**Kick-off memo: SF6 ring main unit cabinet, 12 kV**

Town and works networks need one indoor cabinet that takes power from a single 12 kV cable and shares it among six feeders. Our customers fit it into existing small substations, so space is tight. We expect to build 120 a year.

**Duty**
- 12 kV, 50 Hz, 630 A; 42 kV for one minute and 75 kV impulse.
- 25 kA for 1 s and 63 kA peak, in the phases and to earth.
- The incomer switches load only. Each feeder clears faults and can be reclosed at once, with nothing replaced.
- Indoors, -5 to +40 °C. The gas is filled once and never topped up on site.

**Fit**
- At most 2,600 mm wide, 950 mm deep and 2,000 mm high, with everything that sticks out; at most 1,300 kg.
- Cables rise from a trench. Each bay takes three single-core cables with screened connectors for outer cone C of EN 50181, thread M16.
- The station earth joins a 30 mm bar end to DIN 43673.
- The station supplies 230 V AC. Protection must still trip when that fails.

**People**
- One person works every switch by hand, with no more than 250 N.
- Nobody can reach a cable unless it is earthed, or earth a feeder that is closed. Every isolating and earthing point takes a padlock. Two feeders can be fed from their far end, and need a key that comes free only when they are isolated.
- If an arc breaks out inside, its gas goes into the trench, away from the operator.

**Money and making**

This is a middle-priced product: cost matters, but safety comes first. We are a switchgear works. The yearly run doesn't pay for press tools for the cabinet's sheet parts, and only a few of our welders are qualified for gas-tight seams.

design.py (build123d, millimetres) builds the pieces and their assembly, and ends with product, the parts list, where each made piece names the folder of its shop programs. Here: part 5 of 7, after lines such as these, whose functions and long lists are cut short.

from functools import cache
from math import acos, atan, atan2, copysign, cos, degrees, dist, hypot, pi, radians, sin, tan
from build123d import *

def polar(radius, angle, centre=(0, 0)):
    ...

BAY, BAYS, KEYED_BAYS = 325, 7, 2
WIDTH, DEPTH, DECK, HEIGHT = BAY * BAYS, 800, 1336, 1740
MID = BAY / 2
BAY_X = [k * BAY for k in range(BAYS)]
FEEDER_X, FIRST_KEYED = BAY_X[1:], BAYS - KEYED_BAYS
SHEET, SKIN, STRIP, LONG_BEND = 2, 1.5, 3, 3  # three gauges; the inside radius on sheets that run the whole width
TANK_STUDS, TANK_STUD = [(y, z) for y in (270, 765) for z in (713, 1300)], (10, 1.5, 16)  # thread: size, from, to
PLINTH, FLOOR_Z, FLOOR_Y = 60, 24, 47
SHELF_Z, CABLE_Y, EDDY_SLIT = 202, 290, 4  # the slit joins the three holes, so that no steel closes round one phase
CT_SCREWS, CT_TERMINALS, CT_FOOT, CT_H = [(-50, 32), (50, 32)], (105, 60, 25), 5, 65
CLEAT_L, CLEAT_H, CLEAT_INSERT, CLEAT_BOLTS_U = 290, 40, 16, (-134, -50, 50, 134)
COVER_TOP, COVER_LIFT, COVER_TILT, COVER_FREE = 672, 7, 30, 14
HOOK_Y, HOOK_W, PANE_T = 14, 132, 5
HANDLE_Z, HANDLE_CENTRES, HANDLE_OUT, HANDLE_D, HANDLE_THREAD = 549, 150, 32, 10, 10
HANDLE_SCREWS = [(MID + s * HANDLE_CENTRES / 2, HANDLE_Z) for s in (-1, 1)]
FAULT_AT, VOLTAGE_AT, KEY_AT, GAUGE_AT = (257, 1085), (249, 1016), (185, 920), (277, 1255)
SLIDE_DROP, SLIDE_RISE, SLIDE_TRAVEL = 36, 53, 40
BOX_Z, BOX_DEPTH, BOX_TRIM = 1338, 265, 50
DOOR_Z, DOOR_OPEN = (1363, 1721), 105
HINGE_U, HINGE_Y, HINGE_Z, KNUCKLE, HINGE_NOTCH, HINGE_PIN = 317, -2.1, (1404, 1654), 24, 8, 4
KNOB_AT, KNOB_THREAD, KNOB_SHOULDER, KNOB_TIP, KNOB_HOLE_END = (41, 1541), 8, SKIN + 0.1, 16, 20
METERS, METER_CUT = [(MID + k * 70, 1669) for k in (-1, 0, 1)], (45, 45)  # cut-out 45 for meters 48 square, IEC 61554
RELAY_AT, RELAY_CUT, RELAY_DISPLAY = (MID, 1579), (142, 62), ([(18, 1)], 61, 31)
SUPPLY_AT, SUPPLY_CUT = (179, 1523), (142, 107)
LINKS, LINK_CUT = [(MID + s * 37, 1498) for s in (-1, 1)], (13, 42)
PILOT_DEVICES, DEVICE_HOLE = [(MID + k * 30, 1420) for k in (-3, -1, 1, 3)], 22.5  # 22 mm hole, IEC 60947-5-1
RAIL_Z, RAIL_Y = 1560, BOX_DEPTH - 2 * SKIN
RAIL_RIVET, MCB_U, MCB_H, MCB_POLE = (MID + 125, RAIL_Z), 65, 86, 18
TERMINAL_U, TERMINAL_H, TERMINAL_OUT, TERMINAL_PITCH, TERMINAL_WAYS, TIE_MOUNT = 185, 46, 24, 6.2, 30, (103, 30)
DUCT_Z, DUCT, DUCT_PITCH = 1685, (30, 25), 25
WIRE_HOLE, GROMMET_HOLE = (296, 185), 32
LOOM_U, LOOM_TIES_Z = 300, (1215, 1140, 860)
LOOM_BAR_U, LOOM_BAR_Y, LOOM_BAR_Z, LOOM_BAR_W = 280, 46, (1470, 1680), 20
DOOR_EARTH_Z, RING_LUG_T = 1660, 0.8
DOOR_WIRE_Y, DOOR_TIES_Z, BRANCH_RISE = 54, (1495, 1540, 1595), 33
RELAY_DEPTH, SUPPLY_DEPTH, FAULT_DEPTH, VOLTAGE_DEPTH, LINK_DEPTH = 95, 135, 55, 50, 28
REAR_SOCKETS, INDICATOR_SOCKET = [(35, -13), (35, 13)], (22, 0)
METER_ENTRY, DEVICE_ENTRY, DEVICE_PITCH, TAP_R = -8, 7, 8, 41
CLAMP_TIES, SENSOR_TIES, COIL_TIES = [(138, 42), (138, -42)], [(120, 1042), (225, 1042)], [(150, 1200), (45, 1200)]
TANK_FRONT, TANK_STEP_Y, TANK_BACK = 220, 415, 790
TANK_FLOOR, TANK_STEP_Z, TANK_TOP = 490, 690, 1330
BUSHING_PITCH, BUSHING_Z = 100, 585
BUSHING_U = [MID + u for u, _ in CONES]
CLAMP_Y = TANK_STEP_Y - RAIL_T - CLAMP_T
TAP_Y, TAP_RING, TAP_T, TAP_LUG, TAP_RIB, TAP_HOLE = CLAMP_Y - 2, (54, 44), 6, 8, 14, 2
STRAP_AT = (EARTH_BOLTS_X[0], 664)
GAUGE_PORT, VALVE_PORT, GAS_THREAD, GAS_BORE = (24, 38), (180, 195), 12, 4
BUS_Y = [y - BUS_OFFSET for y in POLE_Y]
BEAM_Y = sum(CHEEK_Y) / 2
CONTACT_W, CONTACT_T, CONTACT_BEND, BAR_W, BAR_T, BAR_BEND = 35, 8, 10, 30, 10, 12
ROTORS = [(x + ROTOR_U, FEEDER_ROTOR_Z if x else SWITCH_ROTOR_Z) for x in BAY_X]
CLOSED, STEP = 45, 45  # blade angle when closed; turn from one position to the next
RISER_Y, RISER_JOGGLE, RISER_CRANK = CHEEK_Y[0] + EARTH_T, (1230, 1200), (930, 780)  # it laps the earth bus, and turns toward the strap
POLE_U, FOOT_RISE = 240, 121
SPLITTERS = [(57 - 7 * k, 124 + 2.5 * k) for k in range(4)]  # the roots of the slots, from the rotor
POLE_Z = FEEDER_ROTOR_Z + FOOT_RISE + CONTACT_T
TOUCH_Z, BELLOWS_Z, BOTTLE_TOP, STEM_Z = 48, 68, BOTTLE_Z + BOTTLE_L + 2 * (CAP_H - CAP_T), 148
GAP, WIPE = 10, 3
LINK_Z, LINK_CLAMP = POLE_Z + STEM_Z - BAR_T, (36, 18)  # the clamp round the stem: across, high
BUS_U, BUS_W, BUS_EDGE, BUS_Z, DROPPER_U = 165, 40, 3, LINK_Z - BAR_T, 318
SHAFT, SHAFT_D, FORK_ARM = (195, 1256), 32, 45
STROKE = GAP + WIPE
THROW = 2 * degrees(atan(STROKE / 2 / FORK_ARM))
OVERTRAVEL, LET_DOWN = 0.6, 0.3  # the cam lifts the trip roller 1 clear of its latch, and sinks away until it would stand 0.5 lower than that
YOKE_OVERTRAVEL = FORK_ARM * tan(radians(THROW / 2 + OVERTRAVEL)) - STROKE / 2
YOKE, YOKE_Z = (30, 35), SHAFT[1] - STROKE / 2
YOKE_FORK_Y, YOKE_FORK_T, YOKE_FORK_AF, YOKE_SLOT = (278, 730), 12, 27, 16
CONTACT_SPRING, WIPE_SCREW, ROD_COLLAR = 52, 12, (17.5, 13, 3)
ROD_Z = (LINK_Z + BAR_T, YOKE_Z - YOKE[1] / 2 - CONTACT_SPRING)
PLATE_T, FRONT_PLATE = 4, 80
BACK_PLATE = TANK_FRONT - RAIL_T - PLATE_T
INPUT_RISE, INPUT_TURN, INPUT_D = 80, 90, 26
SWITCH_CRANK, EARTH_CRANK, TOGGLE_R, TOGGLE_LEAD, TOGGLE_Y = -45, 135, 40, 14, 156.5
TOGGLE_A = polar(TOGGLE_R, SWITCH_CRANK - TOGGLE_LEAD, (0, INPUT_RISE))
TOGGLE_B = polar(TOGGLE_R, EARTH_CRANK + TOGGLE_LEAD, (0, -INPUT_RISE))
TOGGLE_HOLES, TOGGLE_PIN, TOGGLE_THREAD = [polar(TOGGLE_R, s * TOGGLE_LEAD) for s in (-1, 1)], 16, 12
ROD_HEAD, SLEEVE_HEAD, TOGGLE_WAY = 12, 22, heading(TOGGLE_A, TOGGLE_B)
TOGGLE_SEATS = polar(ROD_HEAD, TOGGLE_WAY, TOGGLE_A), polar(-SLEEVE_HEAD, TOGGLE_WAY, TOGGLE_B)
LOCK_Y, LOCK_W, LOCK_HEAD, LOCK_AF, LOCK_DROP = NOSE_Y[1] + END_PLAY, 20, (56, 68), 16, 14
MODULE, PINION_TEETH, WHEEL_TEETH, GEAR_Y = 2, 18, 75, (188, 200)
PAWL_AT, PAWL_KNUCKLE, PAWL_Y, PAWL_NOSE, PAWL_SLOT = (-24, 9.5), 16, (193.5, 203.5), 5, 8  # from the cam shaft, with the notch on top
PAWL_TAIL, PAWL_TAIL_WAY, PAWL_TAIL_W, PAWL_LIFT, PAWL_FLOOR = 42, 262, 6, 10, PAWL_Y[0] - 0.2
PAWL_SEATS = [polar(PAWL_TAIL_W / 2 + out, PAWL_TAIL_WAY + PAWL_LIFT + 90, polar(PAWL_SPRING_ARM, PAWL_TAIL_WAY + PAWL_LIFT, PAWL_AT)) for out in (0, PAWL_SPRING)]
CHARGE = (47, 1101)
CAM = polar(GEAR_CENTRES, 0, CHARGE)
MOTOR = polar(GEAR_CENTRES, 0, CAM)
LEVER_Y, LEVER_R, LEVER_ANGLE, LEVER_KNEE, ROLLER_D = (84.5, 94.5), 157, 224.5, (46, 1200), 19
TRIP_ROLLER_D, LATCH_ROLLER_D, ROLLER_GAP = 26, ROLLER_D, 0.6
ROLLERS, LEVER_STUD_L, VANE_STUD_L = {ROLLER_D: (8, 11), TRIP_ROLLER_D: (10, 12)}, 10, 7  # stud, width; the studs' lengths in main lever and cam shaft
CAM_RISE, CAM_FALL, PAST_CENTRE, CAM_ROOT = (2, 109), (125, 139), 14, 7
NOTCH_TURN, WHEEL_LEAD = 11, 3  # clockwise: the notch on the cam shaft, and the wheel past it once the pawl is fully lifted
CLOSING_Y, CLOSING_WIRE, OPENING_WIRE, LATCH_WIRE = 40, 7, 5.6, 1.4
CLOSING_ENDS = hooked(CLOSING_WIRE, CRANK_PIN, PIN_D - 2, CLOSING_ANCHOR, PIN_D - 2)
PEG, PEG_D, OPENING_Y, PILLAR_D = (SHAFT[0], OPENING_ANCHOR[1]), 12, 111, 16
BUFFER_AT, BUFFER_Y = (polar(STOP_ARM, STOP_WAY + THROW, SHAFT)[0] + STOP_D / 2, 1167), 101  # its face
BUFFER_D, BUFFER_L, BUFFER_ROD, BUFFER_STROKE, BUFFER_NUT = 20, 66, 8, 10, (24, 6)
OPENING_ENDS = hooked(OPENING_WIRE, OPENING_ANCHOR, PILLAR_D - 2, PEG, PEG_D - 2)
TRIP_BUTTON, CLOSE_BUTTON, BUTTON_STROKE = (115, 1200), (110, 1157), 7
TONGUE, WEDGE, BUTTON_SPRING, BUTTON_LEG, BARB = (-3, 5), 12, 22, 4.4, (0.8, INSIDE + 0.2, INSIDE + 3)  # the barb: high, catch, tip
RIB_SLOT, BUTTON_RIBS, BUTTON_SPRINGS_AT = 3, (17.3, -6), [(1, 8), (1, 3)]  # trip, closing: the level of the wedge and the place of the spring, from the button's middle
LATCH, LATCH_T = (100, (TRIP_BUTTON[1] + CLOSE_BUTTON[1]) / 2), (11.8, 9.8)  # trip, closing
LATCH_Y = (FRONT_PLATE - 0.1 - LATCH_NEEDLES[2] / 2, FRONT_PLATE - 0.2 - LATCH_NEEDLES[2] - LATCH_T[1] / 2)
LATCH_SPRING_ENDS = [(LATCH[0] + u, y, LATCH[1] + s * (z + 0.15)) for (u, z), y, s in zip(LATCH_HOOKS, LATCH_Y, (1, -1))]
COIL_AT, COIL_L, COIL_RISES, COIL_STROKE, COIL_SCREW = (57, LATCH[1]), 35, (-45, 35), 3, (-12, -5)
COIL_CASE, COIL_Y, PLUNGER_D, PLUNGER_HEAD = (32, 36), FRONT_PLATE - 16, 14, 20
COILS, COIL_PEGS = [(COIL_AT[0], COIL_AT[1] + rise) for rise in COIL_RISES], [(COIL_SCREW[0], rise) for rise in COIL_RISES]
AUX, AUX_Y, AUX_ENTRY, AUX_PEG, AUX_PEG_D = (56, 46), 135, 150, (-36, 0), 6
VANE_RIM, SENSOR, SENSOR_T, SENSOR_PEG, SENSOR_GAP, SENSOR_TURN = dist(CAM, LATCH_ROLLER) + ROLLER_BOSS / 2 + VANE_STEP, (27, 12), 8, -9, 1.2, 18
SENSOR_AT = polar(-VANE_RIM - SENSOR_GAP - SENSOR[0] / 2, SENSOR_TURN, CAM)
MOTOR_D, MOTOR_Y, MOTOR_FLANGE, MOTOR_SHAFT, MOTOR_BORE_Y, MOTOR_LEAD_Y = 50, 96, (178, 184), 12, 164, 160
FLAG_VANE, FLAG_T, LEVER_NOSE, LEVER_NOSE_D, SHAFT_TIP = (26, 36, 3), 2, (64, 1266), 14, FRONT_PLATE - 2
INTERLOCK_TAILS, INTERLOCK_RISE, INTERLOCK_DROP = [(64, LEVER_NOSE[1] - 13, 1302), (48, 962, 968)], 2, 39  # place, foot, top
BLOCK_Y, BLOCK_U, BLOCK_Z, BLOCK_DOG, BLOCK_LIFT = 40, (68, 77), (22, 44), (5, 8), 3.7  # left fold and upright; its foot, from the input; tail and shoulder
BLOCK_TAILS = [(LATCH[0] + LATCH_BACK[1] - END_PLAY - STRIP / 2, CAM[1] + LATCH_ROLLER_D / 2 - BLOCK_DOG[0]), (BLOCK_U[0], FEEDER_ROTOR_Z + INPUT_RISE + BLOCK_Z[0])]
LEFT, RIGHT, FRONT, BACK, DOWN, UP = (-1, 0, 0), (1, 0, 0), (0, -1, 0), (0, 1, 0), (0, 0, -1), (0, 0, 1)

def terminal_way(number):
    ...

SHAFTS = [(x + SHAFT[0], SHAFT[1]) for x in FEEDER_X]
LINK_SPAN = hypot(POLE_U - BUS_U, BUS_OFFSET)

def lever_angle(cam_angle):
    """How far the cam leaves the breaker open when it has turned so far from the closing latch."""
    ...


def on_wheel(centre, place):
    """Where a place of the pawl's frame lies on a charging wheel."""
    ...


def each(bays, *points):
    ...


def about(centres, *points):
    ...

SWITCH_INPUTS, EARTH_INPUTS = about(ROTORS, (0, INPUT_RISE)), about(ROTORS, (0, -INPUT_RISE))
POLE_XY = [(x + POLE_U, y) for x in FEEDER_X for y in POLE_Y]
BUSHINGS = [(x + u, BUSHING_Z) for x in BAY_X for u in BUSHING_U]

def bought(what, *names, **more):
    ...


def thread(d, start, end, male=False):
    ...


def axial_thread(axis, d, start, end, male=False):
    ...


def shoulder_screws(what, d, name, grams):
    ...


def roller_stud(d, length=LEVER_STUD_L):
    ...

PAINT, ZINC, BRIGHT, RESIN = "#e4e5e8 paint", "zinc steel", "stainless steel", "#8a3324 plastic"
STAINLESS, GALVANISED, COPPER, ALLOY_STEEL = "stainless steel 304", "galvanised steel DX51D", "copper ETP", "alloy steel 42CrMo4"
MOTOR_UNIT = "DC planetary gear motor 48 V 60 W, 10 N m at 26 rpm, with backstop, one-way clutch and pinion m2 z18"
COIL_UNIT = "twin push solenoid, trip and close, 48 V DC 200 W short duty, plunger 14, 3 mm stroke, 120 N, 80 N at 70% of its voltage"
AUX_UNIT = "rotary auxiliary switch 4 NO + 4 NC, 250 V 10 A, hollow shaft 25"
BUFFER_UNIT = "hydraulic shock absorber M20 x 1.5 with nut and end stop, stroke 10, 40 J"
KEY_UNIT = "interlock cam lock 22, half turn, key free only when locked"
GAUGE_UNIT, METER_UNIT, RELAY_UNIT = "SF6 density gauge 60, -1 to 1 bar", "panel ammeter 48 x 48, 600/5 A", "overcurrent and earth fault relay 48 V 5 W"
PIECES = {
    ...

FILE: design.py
    **shoulder_screws("shoulder screw 16 x 35, M12 x 12", TOGGLE_PIN, "Toggle pin", grams=100),
    **bought("sprag freewheel bearing CSK 30, 30 x 62 x 16, 138 N m", "Lever freewheel", finish="steel", material="steel", grams=250),
    **bought("needle cam follower 19 x 11, stud M8", "Cam roller", finish="steel", material="steel", grams=29, threads=roller_stud(ROLLER_D)),
    **bought("full-complement needle cam follower 19 x 11, stud M8, static rating 7.9 kN", "Latch roller", finish="steel", material="steel", grams=29,
             threads=roller_stud(LATCH_ROLLER_D, VANE_STUD_L)),
    **bought("full-complement needle cam follower 26 x 12, stud M10, static rating 11.3 kN", "Trip roller", finish="steel", material="steel", grams=58,
             threads=roller_stud(TRIP_ROLLER_D)),
    **bought("full-complement needle bearing HN 1212, 12 x 16 x 12, greased", "Latch bearing", finish="steel", material="steel", grams=7),
    **bought("spring pin ISO 8752 4 x 30", "Hinge pin", finish="blackened steel", material="steel", grams=2),
    **bought("flexible copper braid 300 mm2, bolted stem clamp 24, pressed end with captive nut M10", "Flexible link", finish="copper", material="copper", grams=380,
             threads=[thread(10, (LINK_SPAN, 0, 0), (LINK_SPAN, 0, BAR_T))]),
    **bought("needle bearing HK 2516, 25 x 32 x 16", "Needle bearing", finish="steel", material="steel", grams=27),
    **bought("twin-lip gas shaft seal 25 x 32 x 12", "Shaft seal", finish="black rubber", material="rubber EPDM", grams=7),
    **bought("flanged dry bush, PTFE lined, 25 x 28 x 11.5", "Rear bush", finish="bronze", material="bronze", grams=15),
    **bought(BUFFER_UNIT, "Buffer", finish="blackened steel", material="steel", grams=140, threads=[axial_thread("X", BUFFER_D, 0, BUFFER_L, True)]),
    **bought(BUFFER_UNIT, "Buffer rod", finish="chrome", material="steel", grams=12),
    **bought("self-closing SF6 fill valve DN4, weld-in", "Fill valve", finish=BRIGHT, material=STAINLESS, grams=150, threads=[axial_thread("Y", GAS_THREAD, *VALVE_PORT)]),
    **bought(GAUGE_UNIT, "Gauge", finish=BRIGHT, material=STAINLESS, grams=225, threads=[axial_thread("Y", GAS_THREAD, *GAUGE_PORT[::-1])]),
    **bought("molecular sieve bag 250 g", "Desiccant", finish="white plastic", material="fabric", grams=250),
    **bought("three-core ring current transformer 600/5 A 5P10 with sensing windings, windows 50", "Current transformer", finish="#6b2a20 plastic", material="cast epoxy", grams=4200),
    **bought("triple cable cleat, 32 to 40 at 100 centres, inserts M6", "Cable cleat", finish="black plastic", material="PA6-GF30", grams=650,
             threads=[thread(6, (*place, 0), (*place, -CLEAT_INSERT)) for place in CT_SCREWS]),
    **bought("inductive proximity sensor 10 to 60 V DC, PNP, range 2.5, with lead", "Charge sensor", finish="#d9a520 plastic", material="PBT-GF30", grams=8),
    **bought("slotted wiring duct 25 x 30 with lid, self-adhesive", "Wiring duct", finish="#8d9094 plastic", material="PVC", grams=round(0.18 * WIDTH)),
    **bought(MOTOR_UNIT, "Motor case", finish="black paint", material="steel", grams=950),
    **bought(MOTOR_UNIT, "Motor pinion", finish="steel", material="steel", grams=115),
    **bought(COIL_UNIT, "Release coil", finish="#2a4a8c paint", material="steel", grams=380),
    **bought(COIL_UNIT, "Coil plunger", finish="steel", material="steel", grams=40),
    **bought(AUX_UNIT, "Auxiliary switch", finish="#e8e6dc plastic", material="PA6", grams=190),
    **bought(AUX_UNIT, "Auxiliary switch drum", finish="black plastic", material="PA6", grams=25),
    **bought("capacitive voltage indicator 12 kV with test sockets", "Voltage indicator", finish="#26282b plastic", material="ABS", grams=110),
    **bought("short-circuit and earth fault indicator 96 x 48, 48 V 1 W", "Fault indicator", finish="#1e1f22 plastic", material="ABS", grams=200),
    **bought(KEY_UNIT, "Key lock", finish="blackened steel", material="zinc", grams=65),
    **bought(KEY_UNIT, "Key plug", finish="steel", material="steel", grams=65),
    **bought("DIN rail EN 60715 35 x 7.5, 2245 long", "DIN rail", finish=ZINC, material="steel", grams=round(0.37 * WIDTH)),
    **bought("miniature circuit breaker 2-pole 6 A, 400 V AC, 125 V DC", "Control breaker", finish="#e8e8e4 plastic", material="PA6", grams=230),
    **bought("rail terminal strip, 30 ways of 4 mm2, end stop with tie mount", "Terminal strip", finish="#8d9094 plastic", material="PA6", grams=270),
    **bought("bow handle, round bar 10, 150 centres, M5", "Cover handle", finish="chrome", material=STAINLESS, grams=115,
             threads=[thread(5, (u - MID, 0, 0), (u - MID, -HANDLE_THREAD, 0)) for u, _ in HANDLE_SCREWS]),
    **bought("open grommet, hole 32, sheet 1.5", "Box grommet", finish="black rubber", material="rubber EPDM", grams=4),
    **bought("open grommet, hole 32, sheet 2", "Partition grommet", finish="black rubber", material="rubber EPDM", grams=4),
    **bought("oval wing knob, spindle M8", "Door knob", finish="#303134 plastic", material="PA6", grams=30,
             threads=[axial_thread("Y", KNOB_THREAD, KNOB_SHOULDER, KNOB_TIP, True)]),
    **bought("latch cam with hub M8", "Door cam", finish=ZINC, material="zinc", grams=45, threads=[axial_thread("Y", KNOB_THREAD, KNOB_SHOULDER, KNOB_HOLE_END)]),
    **bought(METER_UNIT, "Ammeter", finish="#c8cace plastic", material="ABS", grams=92),
    **bought("DC supply with battery, 230 V AC to 48 V 300 W", "DC supply", finish="#45464a paint", material="aluminium", grams=3200),
    **bought(RELAY_UNIT, "Protection relay", finish="#e9e8e5 plastic", material="ABS", grams=800),
    **bought(RELAY_UNIT, "Relay display", finish="#252c78 plastic", material="glass", grams=7),
    **bought("trip isolating link 250 V 10 A", "Trip link", finish="#dededc plastic", material="PC", grams=30),
    **bought("push button 22 mm, red, 1 NO 250 V 6 A", "Red push button", finish="#c41428 plastic", material="PA6", grams=45),
    **bought("push button 22 mm, green, 1 NO 250 V 6 A", "Green push button", finish="#1f9c72 plastic", material="PA6", grams=45),
    **bought("LED lamp 22 mm, green, 48 V 1 W", "Green lamp", finish="#3fb583 plastic", material="PC", grams=20),
    **bought("LED lamp 22 mm, red, 48 V 1 W", "Red lamp", finish="#c01820 plastic", material="PC", grams=20),
}


# ================================================================ bodies, joints and joins
FEEDERS = len(FEEDER_X)


def one(name, k=0):
    return f"{name}-{k + 1}"


def share(name, k, n):
    """The k-th run of n copies."""
    return [one(name, k * n + i) for i in range(n)]


def every(name, n):
    return share(name, 0, n)


def point(place, y):
    return place[0], y, place[1]


def hinge(name, on, place, y, **more):
    return {"name": name, "type": "hinge", "on": on, "moves": name, "at": point(place, y), "axis": FRONT, **more}


def slide(name, on, place, y, axis, travel, **more):
    return {"name": name, "type": "slide", "on": on, "moves": name, "at": point(place, y), "axis": axis, "range": travel, **more}


DOORS = [one("Supply door")] + every("Relay door", FEEDERS)
PANELS = [one("Switch panel")] + every("Breaker panel", FEEDERS - KEYED_BAYS) + [one("Keyed panel"), one("Gauge panel")]
EARTH_FLAGS = every("Earth flag", FIRST_KEYED) + every("White earth flag", KEYED_BAYS)
BACK_PLATES = [one("Drive back plate")] + every("Breaker back plate", FEEDERS)
FRONT_PLATES = [one("Drive front plate")] + every("Breaker front plate", FEEDERS)
LOCK_BARS = [one("Long lock bar")] + every("Lock bar", FEEDERS)
SECTOR_BEAMS = [one("Incoming sector beam")] + every("Sector beam", FEEDERS)
POSTS = [one("Left post")] + every("Post", FEEDERS) + [one("Right post")]
FRONT_CHEEKS = [one("Switch front cheek")] + every("Breaker front cheek", FEEDERS)
REAR_CHEEKS = [one("Switch rear cheek")] + every("Breaker rear cheek", FEEDERS)
RAILS = [one("Lower rail"), one("Middle rail"), one("Upper rail")] + every("Bushing rail", 2)
HOUSINGS = len(ROTORS + SHAFTS)
GEAR_RATIO = WHEEL_TEETH / PINION_TEETH


def door_devices(k):
    if k == 0:
        return share("Ammeter", k, 3) + [one("DC supply")]
    singles = ("Protection relay", "Red push button", "Green push button", "Green lamp", "Red lamp")
    return share("Ammeter", k, 3) + share("Trip link", k - 1, 2) + [one(name, k - 1) for name in singles]


def door_fittings(k):
    return door_devices(k) + [one("Relay display", k - 1)] * (k > 0)


def cable_bars(k):
    return [one(f"Feeder bar {phase}", k - 1) if k else one(f"Incoming bar {phase}") for phase in "ABC"]


def panel_devices(k):
    return [one("Voltage indicator", k)] + [one("Fault indicator", k - 1)] * (k > 0) + [one("Key lock", k - FIRST_KEYED)] * (k >= FIRST_KEYED)


bodies = {"frame": [one("Tank body")]}
joins, joints, stops, loops, couples, followers, springs, drives = [], [], [], [], [], [], [], []


def join(how, host, *others):
    joins.extend([other, host, how] for other in others)


def stop(joint, values, *between):
    stops.extend({"joint": joint, "at": value, "between": between} for value in values)


def spring(copy, start_body, start, end_body, end):
    springs.append({"copy": copy, "from": [start_body, start], "to": [end_body, end]})


def describe_tank():
    join("weld", one("Tank body"), one("Tank lid"), *every("Tank end", 2), *RAILS, *every("Shaft housing", HOUSINGS), *FRONT_CHEEKS, *REAR_CHEEKS,
         one("Floor rail"), one("Bursting disc"), one("Fill valve"), one("Desiccant cage"), *every("Tank rib", FEEDERS))  # TIG, gas-tight
    join("weld", one("Tank lid"), *every("Tank end", 2), *every("Tank rib", FEEDERS), *every("Lifting lug", 2))
    for k in range(2):
        join("weld", one("Tank end", k), *share("Tank stud", k, len(TANK_STUDS)))
    for k in range(HOUSINGS):
        join("press", one("Shaft housing", k), one("Needle bearing", k), one("Shaft seal", k))
    for k in range(len(BUSHINGS)):
        for insert in ("Bushing stem", "Coupling ring"):
            join("overmould", one(insert, k), one("Bushing", k // 3))
    for k in range(BAYS):
        join("weld", one("Cheek spacer", k), FRONT_CHEEKS[k], REAR_CHEEKS[k])
        for bar in cable_bars(k):
            join("overmould", bar, SECTOR_BEAMS[k])
    for k in range(FEEDERS):
        join("press", one("Breaker rear cheek", k), one("Rear bush", k))
    join("solder", one("Earth riser"), one("Earth bus"), one("Tank body"))  # silver braze, gas-tight in the wall
    for k in range(3):
        join("solder", one("Fixed contact", k), one("Arc tip", k))  # silver braze
        join("solder", one("Rear blade", k), one("Blade tip", k))
        join("glue", one("Contact beam"), *share("Splitter plate", k, len(SPLITTERS)))
    join("weld", one("Cable wall"), one("Relief flaps"))  # spot welds along the band
    join("glue", one("Floor"), one("Gland sheet"))
    join("press", one("Lever freewheel"), one("Lever socket"), one("Lever bar"))
    join("rests", one("Box floor"), one("Lever bar"))


def describe_front(k):
    """The door and the cable cover of bay k + 1."""
    x, door, knob, cover = BAY_X[k], f"door {k + 1}", f"knob {k + 1}", f"cover {k + 1}"
    bodies[door] = [DOORS[k], one("Loom bar", k), one("Door earth screw", k)] + door_fittings(k)
    bodies[knob] = [one("Door knob", k), one("Door cam", k)]
    bodies[cover] = [one(name, k) for name in ("Cable cover", "Cover handle", "Cover pane", "Cover hook")] + share("Handle screw", k, 2) + share("Cover stud", k, 2)
    join("weld", one("Relay case", k), one("Box floor"), one("Box roof"))  # stitch welds
    join("press", one("Relay case", k), *share("Hinge pin", k, 2))
    join("glue", one("Relay case", k), one("Wiring duct"))
    join("weld", DOORS[k], one("Loom bar", k))  # spot welds
    join("snap", DOORS[k], *door_devices(k))
    join("snap", PANELS[k], *panel_devices(k))
    join("snap", one("DIN rail"), one("Control breaker", k), one("Terminal strip", k))
    join("snap", one("Box floor"), one("Box grommet", k))
    join("snap", one("Partition"), one("Partition grommet", k))
    join("weld", one("Cable cover", k), one("Cover hook", k))  # plug welds
    join("glue", one("Cable cover", k), one("Cover pane", k))
    join("weld", one("Cable cover", k), *share("Cover stud", k, 2))  # projection welds under the heads
    joints.extend([
        hinge(door, "frame", (x + HINGE_U, HINGE_Z[0]), HINGE_Y, axis=UP, range=[0, DOOR_OPEN], after={knob: 90}, holds_by="hand"),
        hinge(knob, door, (x + KNOB_AT[0], KNOB_AT[1]), 0, holds_by=[one("Door cam", k), one("Relay case", k)]),
        slide(cover, "frame", (x + MID, PLINTH - SHEET / 2 - COVER_LIFT), HOOK_Y, UP, {"slide": [0, COVER_LIFT], "turn": [0, COVER_TILT]}, type="turn-slide", about=RIGHT, lifts_off=True,
              holds_by=[one("Cable cover", k), one("Plinth")], after={f"switch {k + 1}": INPUT_TURN, f"earth {k + 1}": INPUT_TURN, f"{cover}.slide": COVER_LIFT}),
    ])
    stop(f"{cover}.slide", [0], one("Cable cover", k), one("Plinth"))


def describe_switch(k):
    """The three-position switch of bay k + 1, with its drive and interlocks. The toggle spring, past centre, presses each crank on its stop."""
    switch, earth, blades, rod, sleeve, lock = (f"{name} {k + 1}" for name in ("switch", "earth", "blades", "toggle rod", "toggle sleeve", "lock"))
    a, b, seat_a, seat_b = about([ROTORS[k]], TOGGLE_A, TOGGLE_B, *TOGGLE_SEATS)
    cranks, pad = (one("Switch crank", k), one("Earth crank", k)), one("Crank buffer", k)
    bodies[switch] = [cranks[0], one("Switch flag", k), one("Toggle pin", 2 * k)]
    bodies[earth] = [cranks[1], EARTH_FLAGS[k], one("Toggle pin", 2 * k + 1)]
    bodies[blades] = [one(name, k) for name in ("Rotor", "Rotor stub", "Rotor fork")]
    bodies[blades] += [copy for name in ("Front blade", "Rear blade", "Blade spring", "Blade screw") for copy in share(name, k, 3)] + every("Blade tip", 3) * (k == 0)
    bodies[rod], bodies[sleeve], bodies[lock] = [one("Toggle rod", k), one("Toggle spring", k)], [one("Toggle sleeve", k)], [LOCK_BARS[k]]
    join("overmould", one("Rotor stub", k), one("Rotor", k))
    join("press", one("Rotor stub", k), one("Rotor fork", k))
    join("glue", FRONT_PLATES[k], pad)
    join("press", cranks[0], one("Switch flag", k))
    join("press", cranks[1], EARTH_FLAGS[k])
    joints.extend([
        hinge(switch, "frame", SWITCH_INPUTS[k], FRONT_PLATE, axis=BACK, range=[0, INPUT_TURN], after={earth: 0}, holds_by=[cranks[0], pad]),
        hinge(earth, "frame", EARTH_INPUTS[k], FRONT_PLATE, axis=BACK, range=[0, INPUT_TURN], after={switch: INPUT_TURN}, holds_by=[cranks[1], pad]),
        hinge(blades, "frame", ROTORS[k], TANK_FRONT, range=[0, 2 * STEP]),
        hinge(rod, switch, a, TOGGLE_Y),
        slide(sleeve, rod, b, TOGGLE_Y, point(polar(-1, TOGGLE_WAY), 0), [-1, 17]),
        slide(lock, "frame", EARTH_INPUTS[k], LOCK_Y, UP, [-LOCK_DROP, COVER_FREE]),
    ])
    loops.append({"between": [sleeve, earth], "at": point(b, TOGGLE_Y), "axis": BACK})
    followers.append({"joint": blades, "between": [one("Rotor fork", k), *cranks], "pushed": True})
    followers.append({"joint": lock, "between": [LOCK_BARS[k], one("Cable cover", k)], "toward": -1})
    spring(one("Toggle spring", k), rod, point(seat_a, TOGGLE_Y), sleeve, point(seat_b, TOGGLE_Y))
    for i, (name, place) in enumerate(((switch, SWITCH_INPUTS[k]), (earth, EARTH_INPUTS[k]))):
        shutter, copy = f"{name} padlock", one("Padlock slide", i * BAYS + k)
        stop(name, [0, INPUT_TURN], cranks[i], pad)
        bodies[shutter] = [copy]
        joints.append(slide(shutter, "frame", place, 0, RIGHT, [0, SLIDE_TRAVEL]))
        stop(shutter, [0], copy, FRONT_PLATES[k])
        stop(shutter, [SLIDE_TRAVEL], copy, PANELS[k])
    if k >= FIRST_KEYED:
        key, (plug, barrel) = f"key {k + 1}", (one(name, k - FIRST_KEYED) for name in ("Key plug", "Key lock"))
        bodies[key] = [plug]
        bodies[switch].append(one("Key disc", k - FIRST_KEYED))
        joints.append(hinge(key, "frame", *each([BAY_X[k]], KEY_AT), 0, axis=BACK, range=[0, 180], after={switch: INPUT_TURN, earth: 0, f"{switch} padlock": SLIDE_TRAVEL}, holds_by=[plug, barrel]))

def describe_breaker(k):
    """The vacuum breaker of bay k + 2, with its stored-energy mechanism."""
    x, n = FEEDER_X[k], k + 2
    breaker, yoke, cam, hand, motor, interlock = (f"{name} {n}" for name in ("breaker", "yoke", "cam", "charging shaft", "motor", "interlock"))
    buffer, closing_block, wheel, pawl = (f"{name} {n}" for name in ("buffer", "closing block", "wheel", "pawl"))
    charge_at, cam_at, motor_at, latch_at = each([x], CHARGE, CAM, MOTOR, LATCH)
    bodies[breaker] = [one(name, k) for name in ("Breaker shaft", "Main lever", "Cam roller", "Trip roller", "Auxiliary switch drum")]
    bodies[breaker] += share("Yoke fork", k, 2)
    bodies[cam], bodies[pawl] = [one(name, k) for name in ("Cam shaft", "Closing cam", "Latch roller")], [one("Charging pawl", k)]
    bodies[wheel] = [one("Charging wheel", k), one("Pawl spring", k)]
    bodies[yoke], bodies[hand], bodies[motor] = [one("Yoke", k)], [one("Charging shaft", k)], [one("Motor pinion", k)]
    bodies[interlock], bodies[closing_block], bodies[buffer] = [one("Interlock bar", k), one("Breaker flag", k)], [one("Closing block", k)], [one("Buffer rod", k)]
    join("press", one("Breaker shaft", k), one("Main lever", k), one("Auxiliary switch drum", k), *share("Yoke fork", k, 2))
    join("press", one("Cam shaft", k), one("Closing cam", k))
    join("press", one("Trip latch", k), one("Latch bearing", k))
    join("glue", one("Interlock bar", k), one("Breaker flag", k))
    join("snap", one("Breaker front plate", k), one("Charge sensor", k))
    join("snap", one("Breaker back plate", k), one("Auxiliary switch", k))
    joints.extend([
        hinge(breaker, "frame", SHAFTS[k], TANK_FRONT, range=[-OVERTRAVEL, THROW], after={f"trip button {n}": BUTTON_STROKE}, holds_by=[one("Trip roller", k), one("Trip latch", k)]),
        slide(yoke, "frame", (x + POLE_U, YOKE_Z), BEAM_Y, UP, [-YOKE_OVERTRAVEL, STROKE]),
        hinge(cam, "frame", cam_at, FRONT_PLATE, axis=BACK, after={f"closing button {n}": BUTTON_STROKE, breaker: -OVERTRAVEL}),
        hinge(wheel, "frame", cam_at, BACK_PLATE, axis=BACK),
        hinge(pawl, wheel, on_wheel(cam_at, PAWL_AT), sum(PAWL_Y) / 2, range=[-PAWL_LIFT, 1]),
        hinge(hand, "frame", charge_at, FRONT_PLATE),
        hinge(motor, "frame", motor_at, GEAR_Y[0]),
        slide(interlock, "frame", each([x], LEVER_NOSE)[0], FRONT_PLATE, DOWN, [-INTERLOCK_RISE, INTERLOCK_DROP]),
        slide(closing_block, "frame", *each([x], BLOCK_TAILS[0]), FRONT_PLATE, UP, [0, BLOCK_LIFT], holds_by="hand"),
        slide(buffer, "frame", *each([x], BUFFER_AT), BUFFER_Y, RIGHT, [0, BUFFER_STROKE]),
    ])
    loops.append({"between": [interlock, breaker], "at": point(*each([x], LEVER_NOSE), sum(LEVER_Y) / 2), "axis": BACK, "type": "slot", "along": RIGHT})
    followers.append({"joint": pawl, "between": [one("Charging pawl", k), one("Cam shaft", k), one("Breaker back plate", k)], "toward": -1})
    tail, seat = (point(on_wheel(cam_at, p), sum(PAWL_Y) / 2) for p in PAWL_SEATS)
    spring(one("Pawl spring", k), pawl, tail, wheel, seat)
    stop(breaker, [THROW], one("Main lever", k), one("Buffer", k))
    stop(closing_block, [0, BLOCK_LIFT], one("Closing block", k), one("Breaker front plate", k))
    followers.append({"joint": buffer, "between": [one("Buffer rod", k), one("Main lever", k)], "toward": -1})
    loops.append({"between": [breaker, yoke], "at": (x + POLE_U, YOKE_FORK_Y[0] + YOKE_FORK_T / 2, YOKE_Z), "axis": BACK, "type": "slot", "along": point(polar(1, -THROW / 2), 0)})
    for body in (hand, motor):
        couples.append({"follows": body, "drive": wheel, "ratio": GEAR_RATIO, "between": [bodies[body][0], one("Charging wheel", k)]})
    drives.append({"joint": wheel, "by": [one("Motor case", k), one("Motor pinion", k)], "rated": 38, "peak": 76, "speed": 37, "brake": False})
    spring(one("Closing spring", k), cam, point(each([x], CLOSING_ENDS[0])[0], CLOSING_Y), "frame", point(each([x], CLOSING_ENDS[1])[0], CLOSING_Y))
    spring(one("Opening spring", k), "frame", point(each([x], OPENING_ENDS[0])[0], OPENING_Y), breaker, point(each([x], OPENING_ENDS[1])[0], OPENING_Y))
    low, high = ((x + u, y, z) for u, y, z in LATCH_SPRING_ENDS)
    spring(one("Latch spring", k), f"trip latch {n}", low, f"closing latch {n}", high)
    for i, (job, place, axis, held) in enumerate((("Trip", TRIP_BUTTON, FRONT, "Trip roller"), ("Closing", CLOSE_BUTTON, BACK, "Latch roller"))):
        latch, button, coil = (f"{job.lower()} {name} {n}" for name in ("latch", "button", "coil"))
        case, plunger = one("Release coil", k), one("Coil plunger", 2 * k + i)
        bodies[latch], bodies[button], bodies[coil] = [one(f"{job} latch", k)] + [one("Latch bearing", k)] * (i == 0), [one(f"{job} button", k)], [plunger]
        join("snap", one("Breaker front plate", k), *bodies[button])
        joints.extend([
            hinge(latch, "frame", latch_at, LATCH_Y[i], axis=axis, range=[0, 14]),
            slide(button, "frame", each([x], place)[0], 0, BACK, [0, BUTTON_STROKE]),
            slide(coil, "frame", each([x], COILS[i])[0], COIL_Y, RIGHT, [0, COIL_STROKE]),
        ])
        seat, = about(each([x], place), BUTTON_SPRINGS_AT[i])
        spring(one("Button spring", 2 * k + i), button, point(seat, FRONT_PLATE - BUTTON_SPRING), "frame", point(seat, FRONT_PLATE))
        stop(button, [0], bodies[button][0], PANELS[k + 1])
        stop(button, [BUTTON_STROKE], bodies[button][0], one("Breaker front plate", k))
        followers.append({"joint": latch, "between": [bodies[latch][0], bodies[button][0], plunger, one(held, k)], "toward": -1})
        drives.append({"joint": coil, "by": [case, plunger], "rated": 120, "peak": 160, "speed": 250, "brake": False})
    for i, phase in enumerate("ABC"):
        p, pole = 3 * k + i, f"contact {n}{phase}"
        (px, py), (bottom, top) = POLE_XY[p], share("Interrupter flange", p, 2)
        bodies[pole] = [one(name, p) for name in ("Moving electrode", "Drive rod", "Wipe screw")]
        join("braze", bottom, one("Envelope", p), one("Fixed electrode", p))
        join("braze", one("Envelope", p), one("Vapour shield", p))
        join("braze", top, one("Envelope", p), one("Bellows", p))  # the same heat brazes the bellows' foot to the collar of the moving electrode
        join("glue", top, one("Stem guide", k))
        join("glue", one("Moving electrode", p), one("Drive rod", p))  # thread lock
        joints.append(slide(pole, "frame", (px, LINK_Z), py, UP, [0, GAP]))
        stop(pole, [0], one("Moving electrode", p), one("Fixed electrode", p))
        followers.append({"joint": pole, "between": [one("Wipe screw", p), one("Yoke", k)], "toward": -1})
        spring(one("Contact spring", p), pole, (px, py, ROD_Z[1]), yoke, (px, py, ROD_Z[1] + CONTACT_SPRING))
        spring(one("Bellows", p), pole, (px, py, POLE_Z + BELLOWS_Z), "frame", (px, py, POLE_Z + BOTTLE_TOP))
        spring(one("Flexible link", p), pole, (px, py, LINK_Z), "frame", (x + BUS_U, BUS_Y[i], LINK_Z))


describe_tank()
for bay in range(BAYS):
    describe_switch(bay)
    describe_front(bay)
for bay in range(FEEDERS):
    describe_breaker(bay)


# ================================================================ wiring
# Supplies and loads
#   12 kV 630 A from the cable of bay 1: bushings, load-break switch, busbars; in each feeder interrupters, blades, bushings.
#   230 V AC 2 A from the station ends on the upper terminals of the control breaker of bay 1, and feeds the DC supply in that door.
#   48 V DC 6 A from that supply runs through the duct to the control breaker of each feeder, and from there to
#     the relay, 5 W, the fault indicator, 1 W, and the charge sensor;
#     the charging motor, 60 W, by an output of the relay, until the sensor sees the spring charged;
#     the trip coil, 200 W for 20 ms, by the red button or by the relay through the left link, and an auxiliary make contact;
#     the closing coil, likewise, by the green button or the right link, and a break contact;
#     the red and the green lamp, 1 W each, by a make and a break contact.
#   5 A from each current transformer runs through the ammeters and the relay; its star point is earthed on the terminal strip.
#   The transformer's sensing windings feed the fault indicator, the taps of the bushings the voltage indicator.
# Ways of one net are bridged on the strip, and its earth ways are bonded by the rail.
CT_WIRES = [("IA", 9, "2.5 mm2 flex yellow"), ("IB", 10, "2.5 mm2 flex green"), ("IC", 11, "2.5 mm2 flex red"), ("IN", 12, "2.5 mm2 flex black")]
EARTH_WIRE, PLUS_WIRE, MINUS_WIRE, CONTROL_WIRE = "2.5 mm2 flex green-yellow", "1 mm2 flex brown", "1 mm2 flex blue", "1 mm2 flex black"
BROWN_SUPPLY, BLUE_SUPPLY = "1.5 mm2 flex brown", "1.5 mm2 flex blue"
ENTRY_Y, STRIP_U, LOOM_Y = RAIL_Y - TERMINAL_OUT, TERMINAL_U + terminal_way(19), BACK_PLATE - 8


class Loom(dict):
    """A harness; its places are u, y, z in bay k + 1."""

    def __init__(self, name, k, after):
        super().__init__(name=name, after=after, ends={}, holds={}, runs=[], wires=[], cables=[])
        self.k = k

    def place(self, spot):
        return BAY_X[self.k] + spot[0], spot[1], spot[2]

    def end(self, name, on, by, spot, out, row=RIGHT, **more):
        self["ends"][name] = {"on": on, "by": by, "at": self.place(spot), "out": out, "row": row, **more}

    def strip_end(self, out, ways, u=STRIP_U):
        z = RAIL_Z + out[2] * TERMINAL_H / 2
        self.end("strip", one("Terminal strip", self.k), "ferrule", (u, ENTRY_Y, z), out,
                 pins={str(way): self.place((TERMINAL_U + terminal_way(way), ENTRY_Y, z)) for way in ways})

    def tie(self, name, to, spot, way):
        self["holds"][name] = {"tie": to, "at": self.place(spot), "along": way}

    def fork(self, name, spot, way):
        self["holds"][name] = {"at": self.place(spot), "along": way}

    def hang(self, start, end, length, *spots, **more):
        self["runs"].append({"via": [start, length, *map(self.place, spots), end], **more})

    def dress(self, start, end, *spots, **more):
        """Bent by hand along the spots, and as long as that way."""
        self.hang(start, end, 0, *spots, dressed=True, **more)

    def wire(self, net, kind, amps, *pins):
        """One wire from each pin to the next."""
        self["wires"] += [[net, a, b, kind, amps] for a, b in zip(pins, pins[1:])]

    def cable(self, kind, d, start, end, *cores):
        self["cables"].append({"kind": kind, "d": d, "from": start, "to": end, "cores": cores})


def door_loom(k):
    """From the upper row of the strip, in a hanging loop past the hinges and up the loom bar."""
    loom, u, y = Loom(f"Door {k + 1}", k, one("Hinge pin", 2 * k)), LOOM_BAR_U, DOOR_WIRE_Y
    mount, row = (TERMINAL_U + TIE_MOUNT[0], RAIL_Y - TIE_MOUNT[1] - 8), DOOR_TIES_Z[2] + BRANCH_RISE
    loom.strip_end(UP, (9, 10, 11, 12, 13, 15, 16, 19, 20, *range(24, 30)) if k else (9, 10, 11, 12, 13, 14, 15, 19, 28, 29))
    loom.tie("mount", one("Terminal strip", k), (*mount, RAIL_Z), DOWN)
    for name, z in zip(("low", "middle", "high"), DOOR_TIES_Z):
        loom.tie(name, one("Loom bar", k), (u, y, z), UP)
    loom.fork("meters", (MID + 38, y, row), LEFT)
    loom.end("earth", one("Door earth screw", k), "ring M5", (u, LOOM_BAR_Y, DOOR_EARTH_Z), DOWN, BACK)
    loom.dress("strip", "mount", (STRIP_U, ENTRY_Y, DUCT_Z - 28), (*mount, DUCT_Z - 28), cover="ties")
    loom.hang("mount", "low", 340, (u, 205, 1460), (u, 120, 1410), cover="white spiral")
    loom.dress("low", "middle")
    loom.dress("middle", "high")
    loom.dress("high", "earth")
    loom.dress("high", "meters", (u, y, row))
    loom.wire("PE", EARTH_WIRE, 0, "strip.13", "earth.1")
    for copy, (a, z), (net, way, kind), start in zip(share("Ammeter", k, 3), METERS, CT_WIRES, ("meters", "meters", "high")):
        loom.end(net, copy, "ferrule", (a, y, z + METER_ENTRY), DOWN, pitch=DEVICE_PITCH)
        loom.dress(start, net, *[(u, y, row)] * (start == "high"), (a, y, row))
        loom.wire(net, kind, 5, f"strip.{way}", f"{net}.1")
    (relay_door_wires if k else supply_door_wires)(loom)
    return loom


def rear_plugs(loom, start, copy, place, depth, *plugs):
    """The branches to the two sockets in the back of the relay or the supply."""
    level = loom["holds"][start]["at"][2] + BRANCH_RISE
    for (a, z), (name, by) in zip(about([place], *REAR_SOCKETS), plugs):
        loom.end(name, copy, by, (a, depth, z), BACK, **({"pitch": TERMINAL_PITCH} if by == "ferrule" else {}))
        loom.dress(start, name, (LOOM_BAR_U, DOOR_WIRE_Y, level), (LOOM_BAR_U - 20, depth + 35, z), (a, depth + 35, z), cover="ties")


def supply_door_wires(loom):
    rear_plugs(loom, "low", one("DC supply"), SUPPLY_AT, SUPPLY_DEPTH, ("mains", "pluggable 5.08 3"), ("output", "pluggable 5.08 2"))
    loom.wire("IN", CT_WIRES[3][2], 5, "IA.2", "IB.2", "IC.2", "strip.12")
    loom.wire("L", BROWN_SUPPLY, 2, "strip.28", "mains.1")
    loom.wire("N", BLUE_SUPPLY, 2, "strip.29", "mains.2")
    loom.wire("PE", EARTH_WIRE, 0, "strip.14", "mains.3")
    loom.wire("+48V", BROWN_SUPPLY, 6, "output.1", "strip.15")
    loom.wire("0V", BLUE_SUPPLY, 6, "output.2", "strip.19")


def relay_door_wires(loom):
    k, y, row = loom.k - 1, DOOR_WIRE_Y, DOOR_TIES_Z[0] + BRANCH_RISE
    corner = (LOOM_BAR_U, y, row)
    rear_plugs(loom, "middle", one("Protection relay", k), RELAY_AT, RELAY_DEPTH, ("relay", "pluggable 5.08 7"), ("currents", "ferrule"))
    loom.fork("right", (MID + 62, y, row), LEFT)
    loom.fork("left", (MID - 6, y, row), LEFT)
    loom.dress("low", "right", corner)
    loom.dress("right", "left")
    devices = (("off", "Red push button", "left"), ("on", "Green push button", "left"), ("green", "Green lamp", "right"), ("red", "Red lamp", "low"))
    for (u, z), (name, piece, start) in zip(PILOT_DEVICES, devices):
        loom.end(name, one(piece, k), "ferrule", (u, y, z + DEVICE_ENTRY), UP, pitch=DEVICE_PITCH)
        loom.dress(start, name, *[corner] * (start == "low"), (u, y, row))
    for (u, z), copy, name, start in zip(LINKS, share("Trip link", k, 2), ("trip link", "close link"), ("left", "right")):
        loom.end(name, copy, "ferrule", (u, LINK_DEPTH, z), BACK, UP, pitch=DEVICE_PITCH)
        loom.dress(start, name, (u, y, row), (u, y, z))
    for pin, (net, _, kind) in enumerate(CT_WIRES[:3], 1):
        loom.wire(f"{net}2", kind, 5, f"{net}.2", f"currents.{pin}")
    loom.wire("IN", CT_WIRES[3][2], 5, "currents.4", "strip.12")
    loom.wire("+48V", PLUS_WIRE, 1.5, "strip.15", "relay.1")
    loom.wire("0V", MINUS_WIRE, 0.2, "strip.19", "relay.2")
    loom.wire("+48V", PLUS_WIRE, 0.1, "strip.16", "on.1", "off.1")
    loom.wire("0V", MINUS_WIRE, 0.1, "strip.20", "red.2", "green.2")
    for net, amps, *pins in (
            ("RELAY TRIP", 0.1, "relay.3", "trip link.1"), ("TRIP", 0.1, "trip link.2", "off.2", "strip.24"),
            ("RELAY CLOSE", 0.1, "relay.4", "close link.1"), ("CLOSE", 0.1, "close link.2", "on.2", "strip.25"),
            ("IS CLOSED", 0.1, "strip.26", "red.1", "relay.5"), ("IS OPEN", 0.1, "strip.27", "green.1"),
            ("MOTOR", 1.3, "relay.6", "strip.28"), ("CHARGED", 0.01, "strip.29", "relay.7")):
        loom.wire(net, CONTROL_WIRE, amps, *pins)


def bay_loom(k):
    """From the lower row of the strip down past the mechanism, through both grommets, to the bushings and the transformer."""
    loom, u, y = Loom(f"Bay {k + 1}", k, one("Box floor screw", k)), LOOM_U, LOOM_Y
    arms, level = [f"arm {n + 1}" for n in range(3 if k else 2)], TANK_STEP_Z - 35
    edge, face = MID + CLAMP_TIES[0][0], CLAMP_Y - 6
    terminals = (MID + CT_TERMINALS[0], CABLE_Y + CT_TERMINALS[1], SHELF_Z + CT_TERMINALS[2])
    loom.strip_end(DOWN, (*range(9, 14), *range(15, 30)) if k else (*range(9, 15), 28, 29))
    loom.end("breaker", one("Control breaker", k), "ferrule", (MCB_U, ENTRY_Y, RAIL_Z - MCB_H / 2), DOWN, pitch=MCB_POLE)
    loom.end("voltage", one("Voltage indicator", k), "pluggable 3.81 4", point(*about([VOLTAGE_AT], INDICATOR_SOCKET), VOLTAGE_DEPTH), BACK)
    loom.end("transformer", one("Current transformer", k), "ferrule", terminals, UP,
             pins={str(n + 1): loom.place((terminals[0] + TERMINAL_PITCH * (n - 3.5), *terminals[1:])) for n in range(8 if k else 4)})
    for name, z in zip(arms, LOOM_TIES_Z):
        loom.tie(name, BACK_PLATES[k], (u, y, z), DOWN)
    for name, (_, z) in zip(("clamp top", "clamp foot"), CLAMP_TIES):
        loom.tie(name, one("Bushing clamp", k), (edge, face, BUSHING_Z + z), DOWN)
    loom.fork("panel", (u, y, 1070), DOWN)
    loom.fork("taps", (u, 300, level), BACK)
    loom.dress("strip", "breaker", (STRIP_U, ENTRY_Y, 1480), (MCB_U, ENTRY_Y, 1480))
    loom.dress("strip", "arm 1", (STRIP_U, ENTRY_Y, 1460), (*WIRE_HOLE, BOX_Z + 50), (*WIRE_HOLE, BOX_Z - 30), (u, y, 1270), cover="ties")
    loom.dress("arm 1", "arm 2")
    loom.dress("arm 2", "panel")
    if k:
        loom.dress("panel", "arm 3", cover="ties")
    loom.dress("arm 3" if k else "panel", "taps", (u, y, 790), (*WIRE_HOLE, 740), (*WIRE_HOLE, level), cover="ties")
    loom.dress("taps", "clamp top", (edge, face, level + 10))
    loom.dress("clamp top", "clamp foot")
    loom.dress("clamp foot", "transformer", (edge, face, 400), (*terminals[:2], 300), cover="ties")
    loom.hang("panel", "voltage", 235, (284, 150, 970), cover="ties")
    for pin, (net, way, kind) in enumerate(CT_WIRES, 1):
        loom.wire(net, kind, 5, f"transformer.{pin}", f"strip.{way}")
    for pin, (phase, copy, a) in enumerate(zip("ABC", share("Coupling ring", k, 3), BUSHING_U), 1):
        loom.end(f"tap {phase}", copy, "solder", (a, TAP_Y, BUSHING_Z + TAP_R), FRONT)
        loom.dress("taps", f"tap {phase}", (u, 325, level), (a, 342, level - 10), (a, 368, BUSHING_Z + TAP_R))
        loom.cable("coax", 2.8, f"tap {phase}", "voltage", [f"U{phase}", "1", str(pin), "white", 0.001])
    loom.wire("PE", "1.5 mm2 flex green-yellow", 0, "strip.13", "voltage.4")
    (feeder_wires if k else incoming_wires)(loom)
    return loom


def incoming_wires(loom):
    """The station supply, and the lead that bonds the rail to the earth strap."""
    u, z = STRAP_AT
    loom.end("strap", one("Strap bolt"), "ring M10", (u, RISER_Y, z), RIGHT, FRONT)
    loom.dress("clamp foot", "strap", (LOOM_U + 10, CLAMP_Y - 30, BUSHING_Z - 85), (LOOM_U + 10, RISER_Y - 3, BUSHING_Z - 20), (LOOM_U - 15, RISER_Y - 3, z - 10), (u + 45, RISER_Y - 3, z))
    loom.wire("PE", "4 mm2 flex green-yellow", 0, "strip.14", "strap.1")
    loom.wire("L", BROWN_SUPPLY, 2, "breaker.1", "strip.28")
    loom.wire("N", BLUE_SUPPLY, 2, "breaker.2", "strip.29")


def feeder_wires(loom):
    k, level, low = loom.k - 1, LOOM_TIES_Z[0] - 23, SENSOR_TIES[0][1]
    coils = (COIL_AT[0] - COIL_L, FRONT_PLATE - 11, COIL_AT[1])
    sensor = point(polar(SENSOR[1] / 2, SENSOR_TURN - 90, polar(SENSOR_PEG, SENSOR_TURN, SENSOR_AT)), FRONT_PLATE - 3)
    loom.end("aux", one("Auxiliary switch", k), "ferrule", (SHAFT[0], AUX_ENTRY, SHAFT[1] - AUX[1] / 2), DOWN, pitch=TERMINAL_PITCH)
    loom.end("coils", one("Release coil", k), "ferrule", coils, LEFT, DOWN, pitch=TERMINAL_PITCH)
    loom.end("motor", one("Motor case", k), "lead", (MOTOR[0] + MOTOR_D / 2, MOTOR_LEAD_Y, MOTOR[1]), RIGHT, BACK)
    loom.end("sensor", one("Charge sensor", k), "lead", sensor, point(polar(1, SENSOR_TURN - 90), 0), BACK)
    loom.end("fault", one("Fault indicator", k), "pluggable 3.81 6", point(*about([FAULT_AT], INDICATOR_SOCKET), FAULT_DEPTH), BACK)
    loom.fork("switch", (245, LOOM_Y, level), LEFT)
    for n in range(2):
        loom.tie(f"back {n + 1}", BACK_PLATES[loom.k], point(COIL_TIES[n], BACK_PLATE - 3), LEFT)
        loom.tie(f"front {n + 1}", FRONT_PLATES[loom.k], point(SENSOR_TIES[n], FRONT_PLATE - 2), RIGHT)
    loom.dress("arm 1", "switch", (LOOM_U, LOOM_Y, level))
    loom.dress("switch", "aux", (225, LOOM_Y, level), (SHAFT[0], AUX_ENTRY, level))
    loom.dress("switch", "back 1")
    loom.dress("back 1", "back 2")
    loom.dress("back 2", "coils", (0, BACK_PLATE - 3, COIL_TIES[1][1]), (0, *coils[1:]), cover="ties")
    loom.dress("arm 2", "motor", (LOOM_U, LOOM_Y, MOTOR[1] + 15), (LOOM_U - 20, MOTOR_LEAD_Y, MOTOR[1]))
    loom.dress("sensor", "front 1", (sensor[0] + (sensor[2] - low) * tan(radians(SENSOR_TURN)), sensor[1], low))
    loom.dress("front 1", "front 2")
    loom.dress("front 2", "panel", (245, FRONT_PLATE - 8, low), (268, FRONT_PLATE - 8, low), (268, LOOM_Y - 20, low), (LOOM_U, LOOM_Y, low))
    loom.hang("panel", "fault", 205, (300, 135, 1140), cover="ties")
    loom.wire("+48V", BROWN_SUPPLY, 1.6, "breaker.1", "strip.15")
    loom.wire("0V", BLUE_SUPPLY, 1.6, "breaker.2", "strip.19")
    loom.wire("+48V", PLUS_WIRE, 0.1, "strip.16", "aux.7")
    loom.wire("+48V", PLUS_WIRE, 0.1, "strip.17", "fault.1")
    for amps, *pins in ((0.1, "strip.20", "coils.2"), (1.3, "strip.21", "motor.2"), (0.1, "strip.22", "fault.2")):
        loom.wire("0V", MINUS_WIRE, amps, *pins)
    for net, amps, *pins in (
            ("TRIP", 0.1, "strip.24", "aux.3"), ("TRIP COIL", 0.1, "aux.1", "coils.1"),
            ("CLOSE", 0.1, "strip.25", "aux.4"), ("CLOSE COIL", 0.1, "aux.2", "coils.3"),
            ("IS CLOSED", 0.1, "aux.5", "strip.26"), ("IS OPEN", 0.1, "aux.6", "strip.27"), ("MOTOR", 1.3, "strip.28", "motor.1")):
        loom.wire(net, CONTROL_WIRE, amps, *pins)
    loom.cable("3x0.25 cable", 3.3, "sensor", "strip", ["+48V", "1", "18", "brown", 0.02], ["0V", "2", "23", "blue", 0.02], ["CHARGED", "3", "29", "black", 0.01])
    loom.cable("4x0.25 screened cable", 4.6, "transformer", "fault",
               *[[f"S{phase}", str(n + 5), str(n + 3), colour, 0.01] for n, (phase, colour) in enumerate(zip("ABCN", ("yellow", "green", "brown", "white")))])


def supply_bus():
    """48 V from the strip of bay 1, looped from one control breaker to the next."""
    loom, y, first = Loom("Supply bus", 0, one("Terminal strip")), RAIL_Y - DUCT[0] / 2 - 2, MCB_U + 2 * DUCT_PITCH
    bays, ducted = range(2, BAYS + 1), {"in": one("Wiring duct")}
    loom.strip_end(UP, (4, 5), first)
    start, entry = "strip", [(first, y, DUCT_Z - 40), (first, y, DUCT_Z)]
    for n, x in zip(bays, FEEDER_X):
        u, last = x + MCB_U, n == BAYS
        loom.end(f"Q{n}", one("Control breaker", n - 1), "ferrule", (u, ENTRY_Y, RAIL_Z + MCB_H / 2), UP, pitch=MCB_POLE)
        if not last:
            loom.fork(f"duct {n}", (u - 30, y, DUCT_Z), RIGHT)
            loom.dress(start, f"duct {n}", *entry, **ducted)
            start, entry = f"duct {n}", []
        loom.dress(start, f"Q{n}", (u, y, DUCT_Z), (u, y, DUCT_Z - 40), **(ducted if last else {}))
    loom.wire("+48V", BROWN_SUPPLY, 6, "strip.4", *[f"Q{n}.1" for n in bays])
    loom.wire("0V", BLUE_SUPPLY, 6, "strip.5", *[f"Q{n}.2" for n in bays])
    return loom


def switched(n, position):
    """Where the two inputs of bay n stand in a position of its switch."""
    switch, earth = {"closed": (0, 0), "open": (INPUT_TURN, 0), "earthed": (INPUT_TURN, INPUT_TURN)}[position]
    return {f"switch {n}": switch, f"earth {n}": earth}


def show(n=2, door=2):
    trip, close, breaker, cam, wheel, cover = (f"{name} {n}" for name in ("trip button", "closing button", "breaker", "cam", "wheel", "cover"))
    steps = [
        (0.3, {trip: BUTTON_STROKE, f"knob {door}": 90}), (0.2, {breaker: THROW}),
        (0.7, {trip: 0, **switched(n, "open"), **switched(1, "open"), f"door {door}": DOOR_OPEN}), (0.6, switched(n, "earthed")),
        (0.2, {f"{cover}.slide": COVER_LIFT}), (0.8, {f"{cover}.turn": COVER_TILT}), (0.6, {f"{cover}.turn": 0}), (0.2, {f"{cover}.slide": 0}),
        (0.5, switched(n, "open")), (0.5, {**switched(n, "closed"), **switched(1, "closed")}), (0.2, {close: BUTTON_STROKE}),
        *[(0.05, {cam: angle, breaker: lever_angle(min(angle + 6, CAM_RISE[1]))}) for angle in (2, 30, 60, 85, 105, CAM_FALL[1])], (0.05, {cam: 180 - PAST_CENTRE, breaker: 0}),
        (0.6, {close: 0, wheel: 180 - PAST_CENTRE - WHEEL_LEAD}), (0.9, {cam: 360, wheel: 360 - WHEEL_LEAD, f"door {door}": 0}), (0.3, {wheel: 360, f"knob {door}": 0})]
    return [{"move": move, "seconds": seconds} for seconds, move in steps]


# ================================================================ order of assembly
def put(copies, way=None, travel=None, **more):
    step = {"put": [copies] if isinstance(copies, str) else copies, **more}
    return {**step, "from": way, "travel": travel} if way else step


def group(name, *steps):
    return {"group": name, "steps": list(steps)}


def groups(name, numbers):
    return [f"@{name} {k + 1}" for k in numbers]


def interrupter_steps(p):
    bottom, top = share("Interrupter flange", p, 2)
    stack = ("Fixed electrode", "Moving electrode", "Bellows", "Envelope", "Vapour shield")
    return group(f"interrupter {p + 1}", put(bottom), *[put(one(name, p), UP, 150) for name in stack], put(top, UP, 40))


def switch_steps(k):
    """The switch of bay k + 1, built on a jig that carries it until its rear cheek is on."""
    three = range(3 * k, 3 * k + 3)
    if k:
        upper = [*[interrupter_steps(p - 3) for p in three], put(groups("interrupter", [p - 3 for p in three]), UP, 140),
                 put(one("Stem guide", k - 1), UP, 50), put(share("Pole bolt", k - 1, 3), DOWN, 65)]
        contacts = [put(one("Pole housing", k - 1)), put(share("Fixed contact", k, 3), LEFT, 90)]
    else:
        upper = [put(every("Dropper", 3), RIGHT, 60), put(every("Contact bolt", 3), DOWN, 60)]
        contacts = [*[group(f"arcing contact {p + 1}", put(one("Fixed contact", p)), put(one("Arc tip", p), LEFT, 10)) for p in three],
                    put(one("Contact beam")), put(groups("arcing contact", three), UP, 80), put(every("Splitter plate", 3 * len(SPLITTERS)), UP, 70)]
    outward = point(polar(1, CLOSED), 0)
    return group(
        f"switch {k + 1}",
        put(one("Rotor stub", k)), put(one("Rotor", k), BACK, 50),
        *[group(f"arcing blade {p + 1}", put(one("Rear blade", p)), put(one("Blade tip", p), outward, 40)) for p in three if k == 0],
        put(share("Front blade", k, 3) + (share("Rear blade", k, 3) if k else groups("arcing blade", three)), outward, 150),
        put(share("Blade spring", k, 3), outward, 90), put(share("Blade screw", k, 3), path=[(0, 40, 0), (0, 0, 100)]),
        group(f"sectors {k + 1}", put(cable_bars(k)), put(SECTOR_BEAMS[k], RIGHT, 200)),
        put(f"@sectors {k + 1}", DOWN, 100),
        group(f"contacts {k + 1}", *contacts, *upper),
        put(f"@contacts {k + 1}", outward, 100))
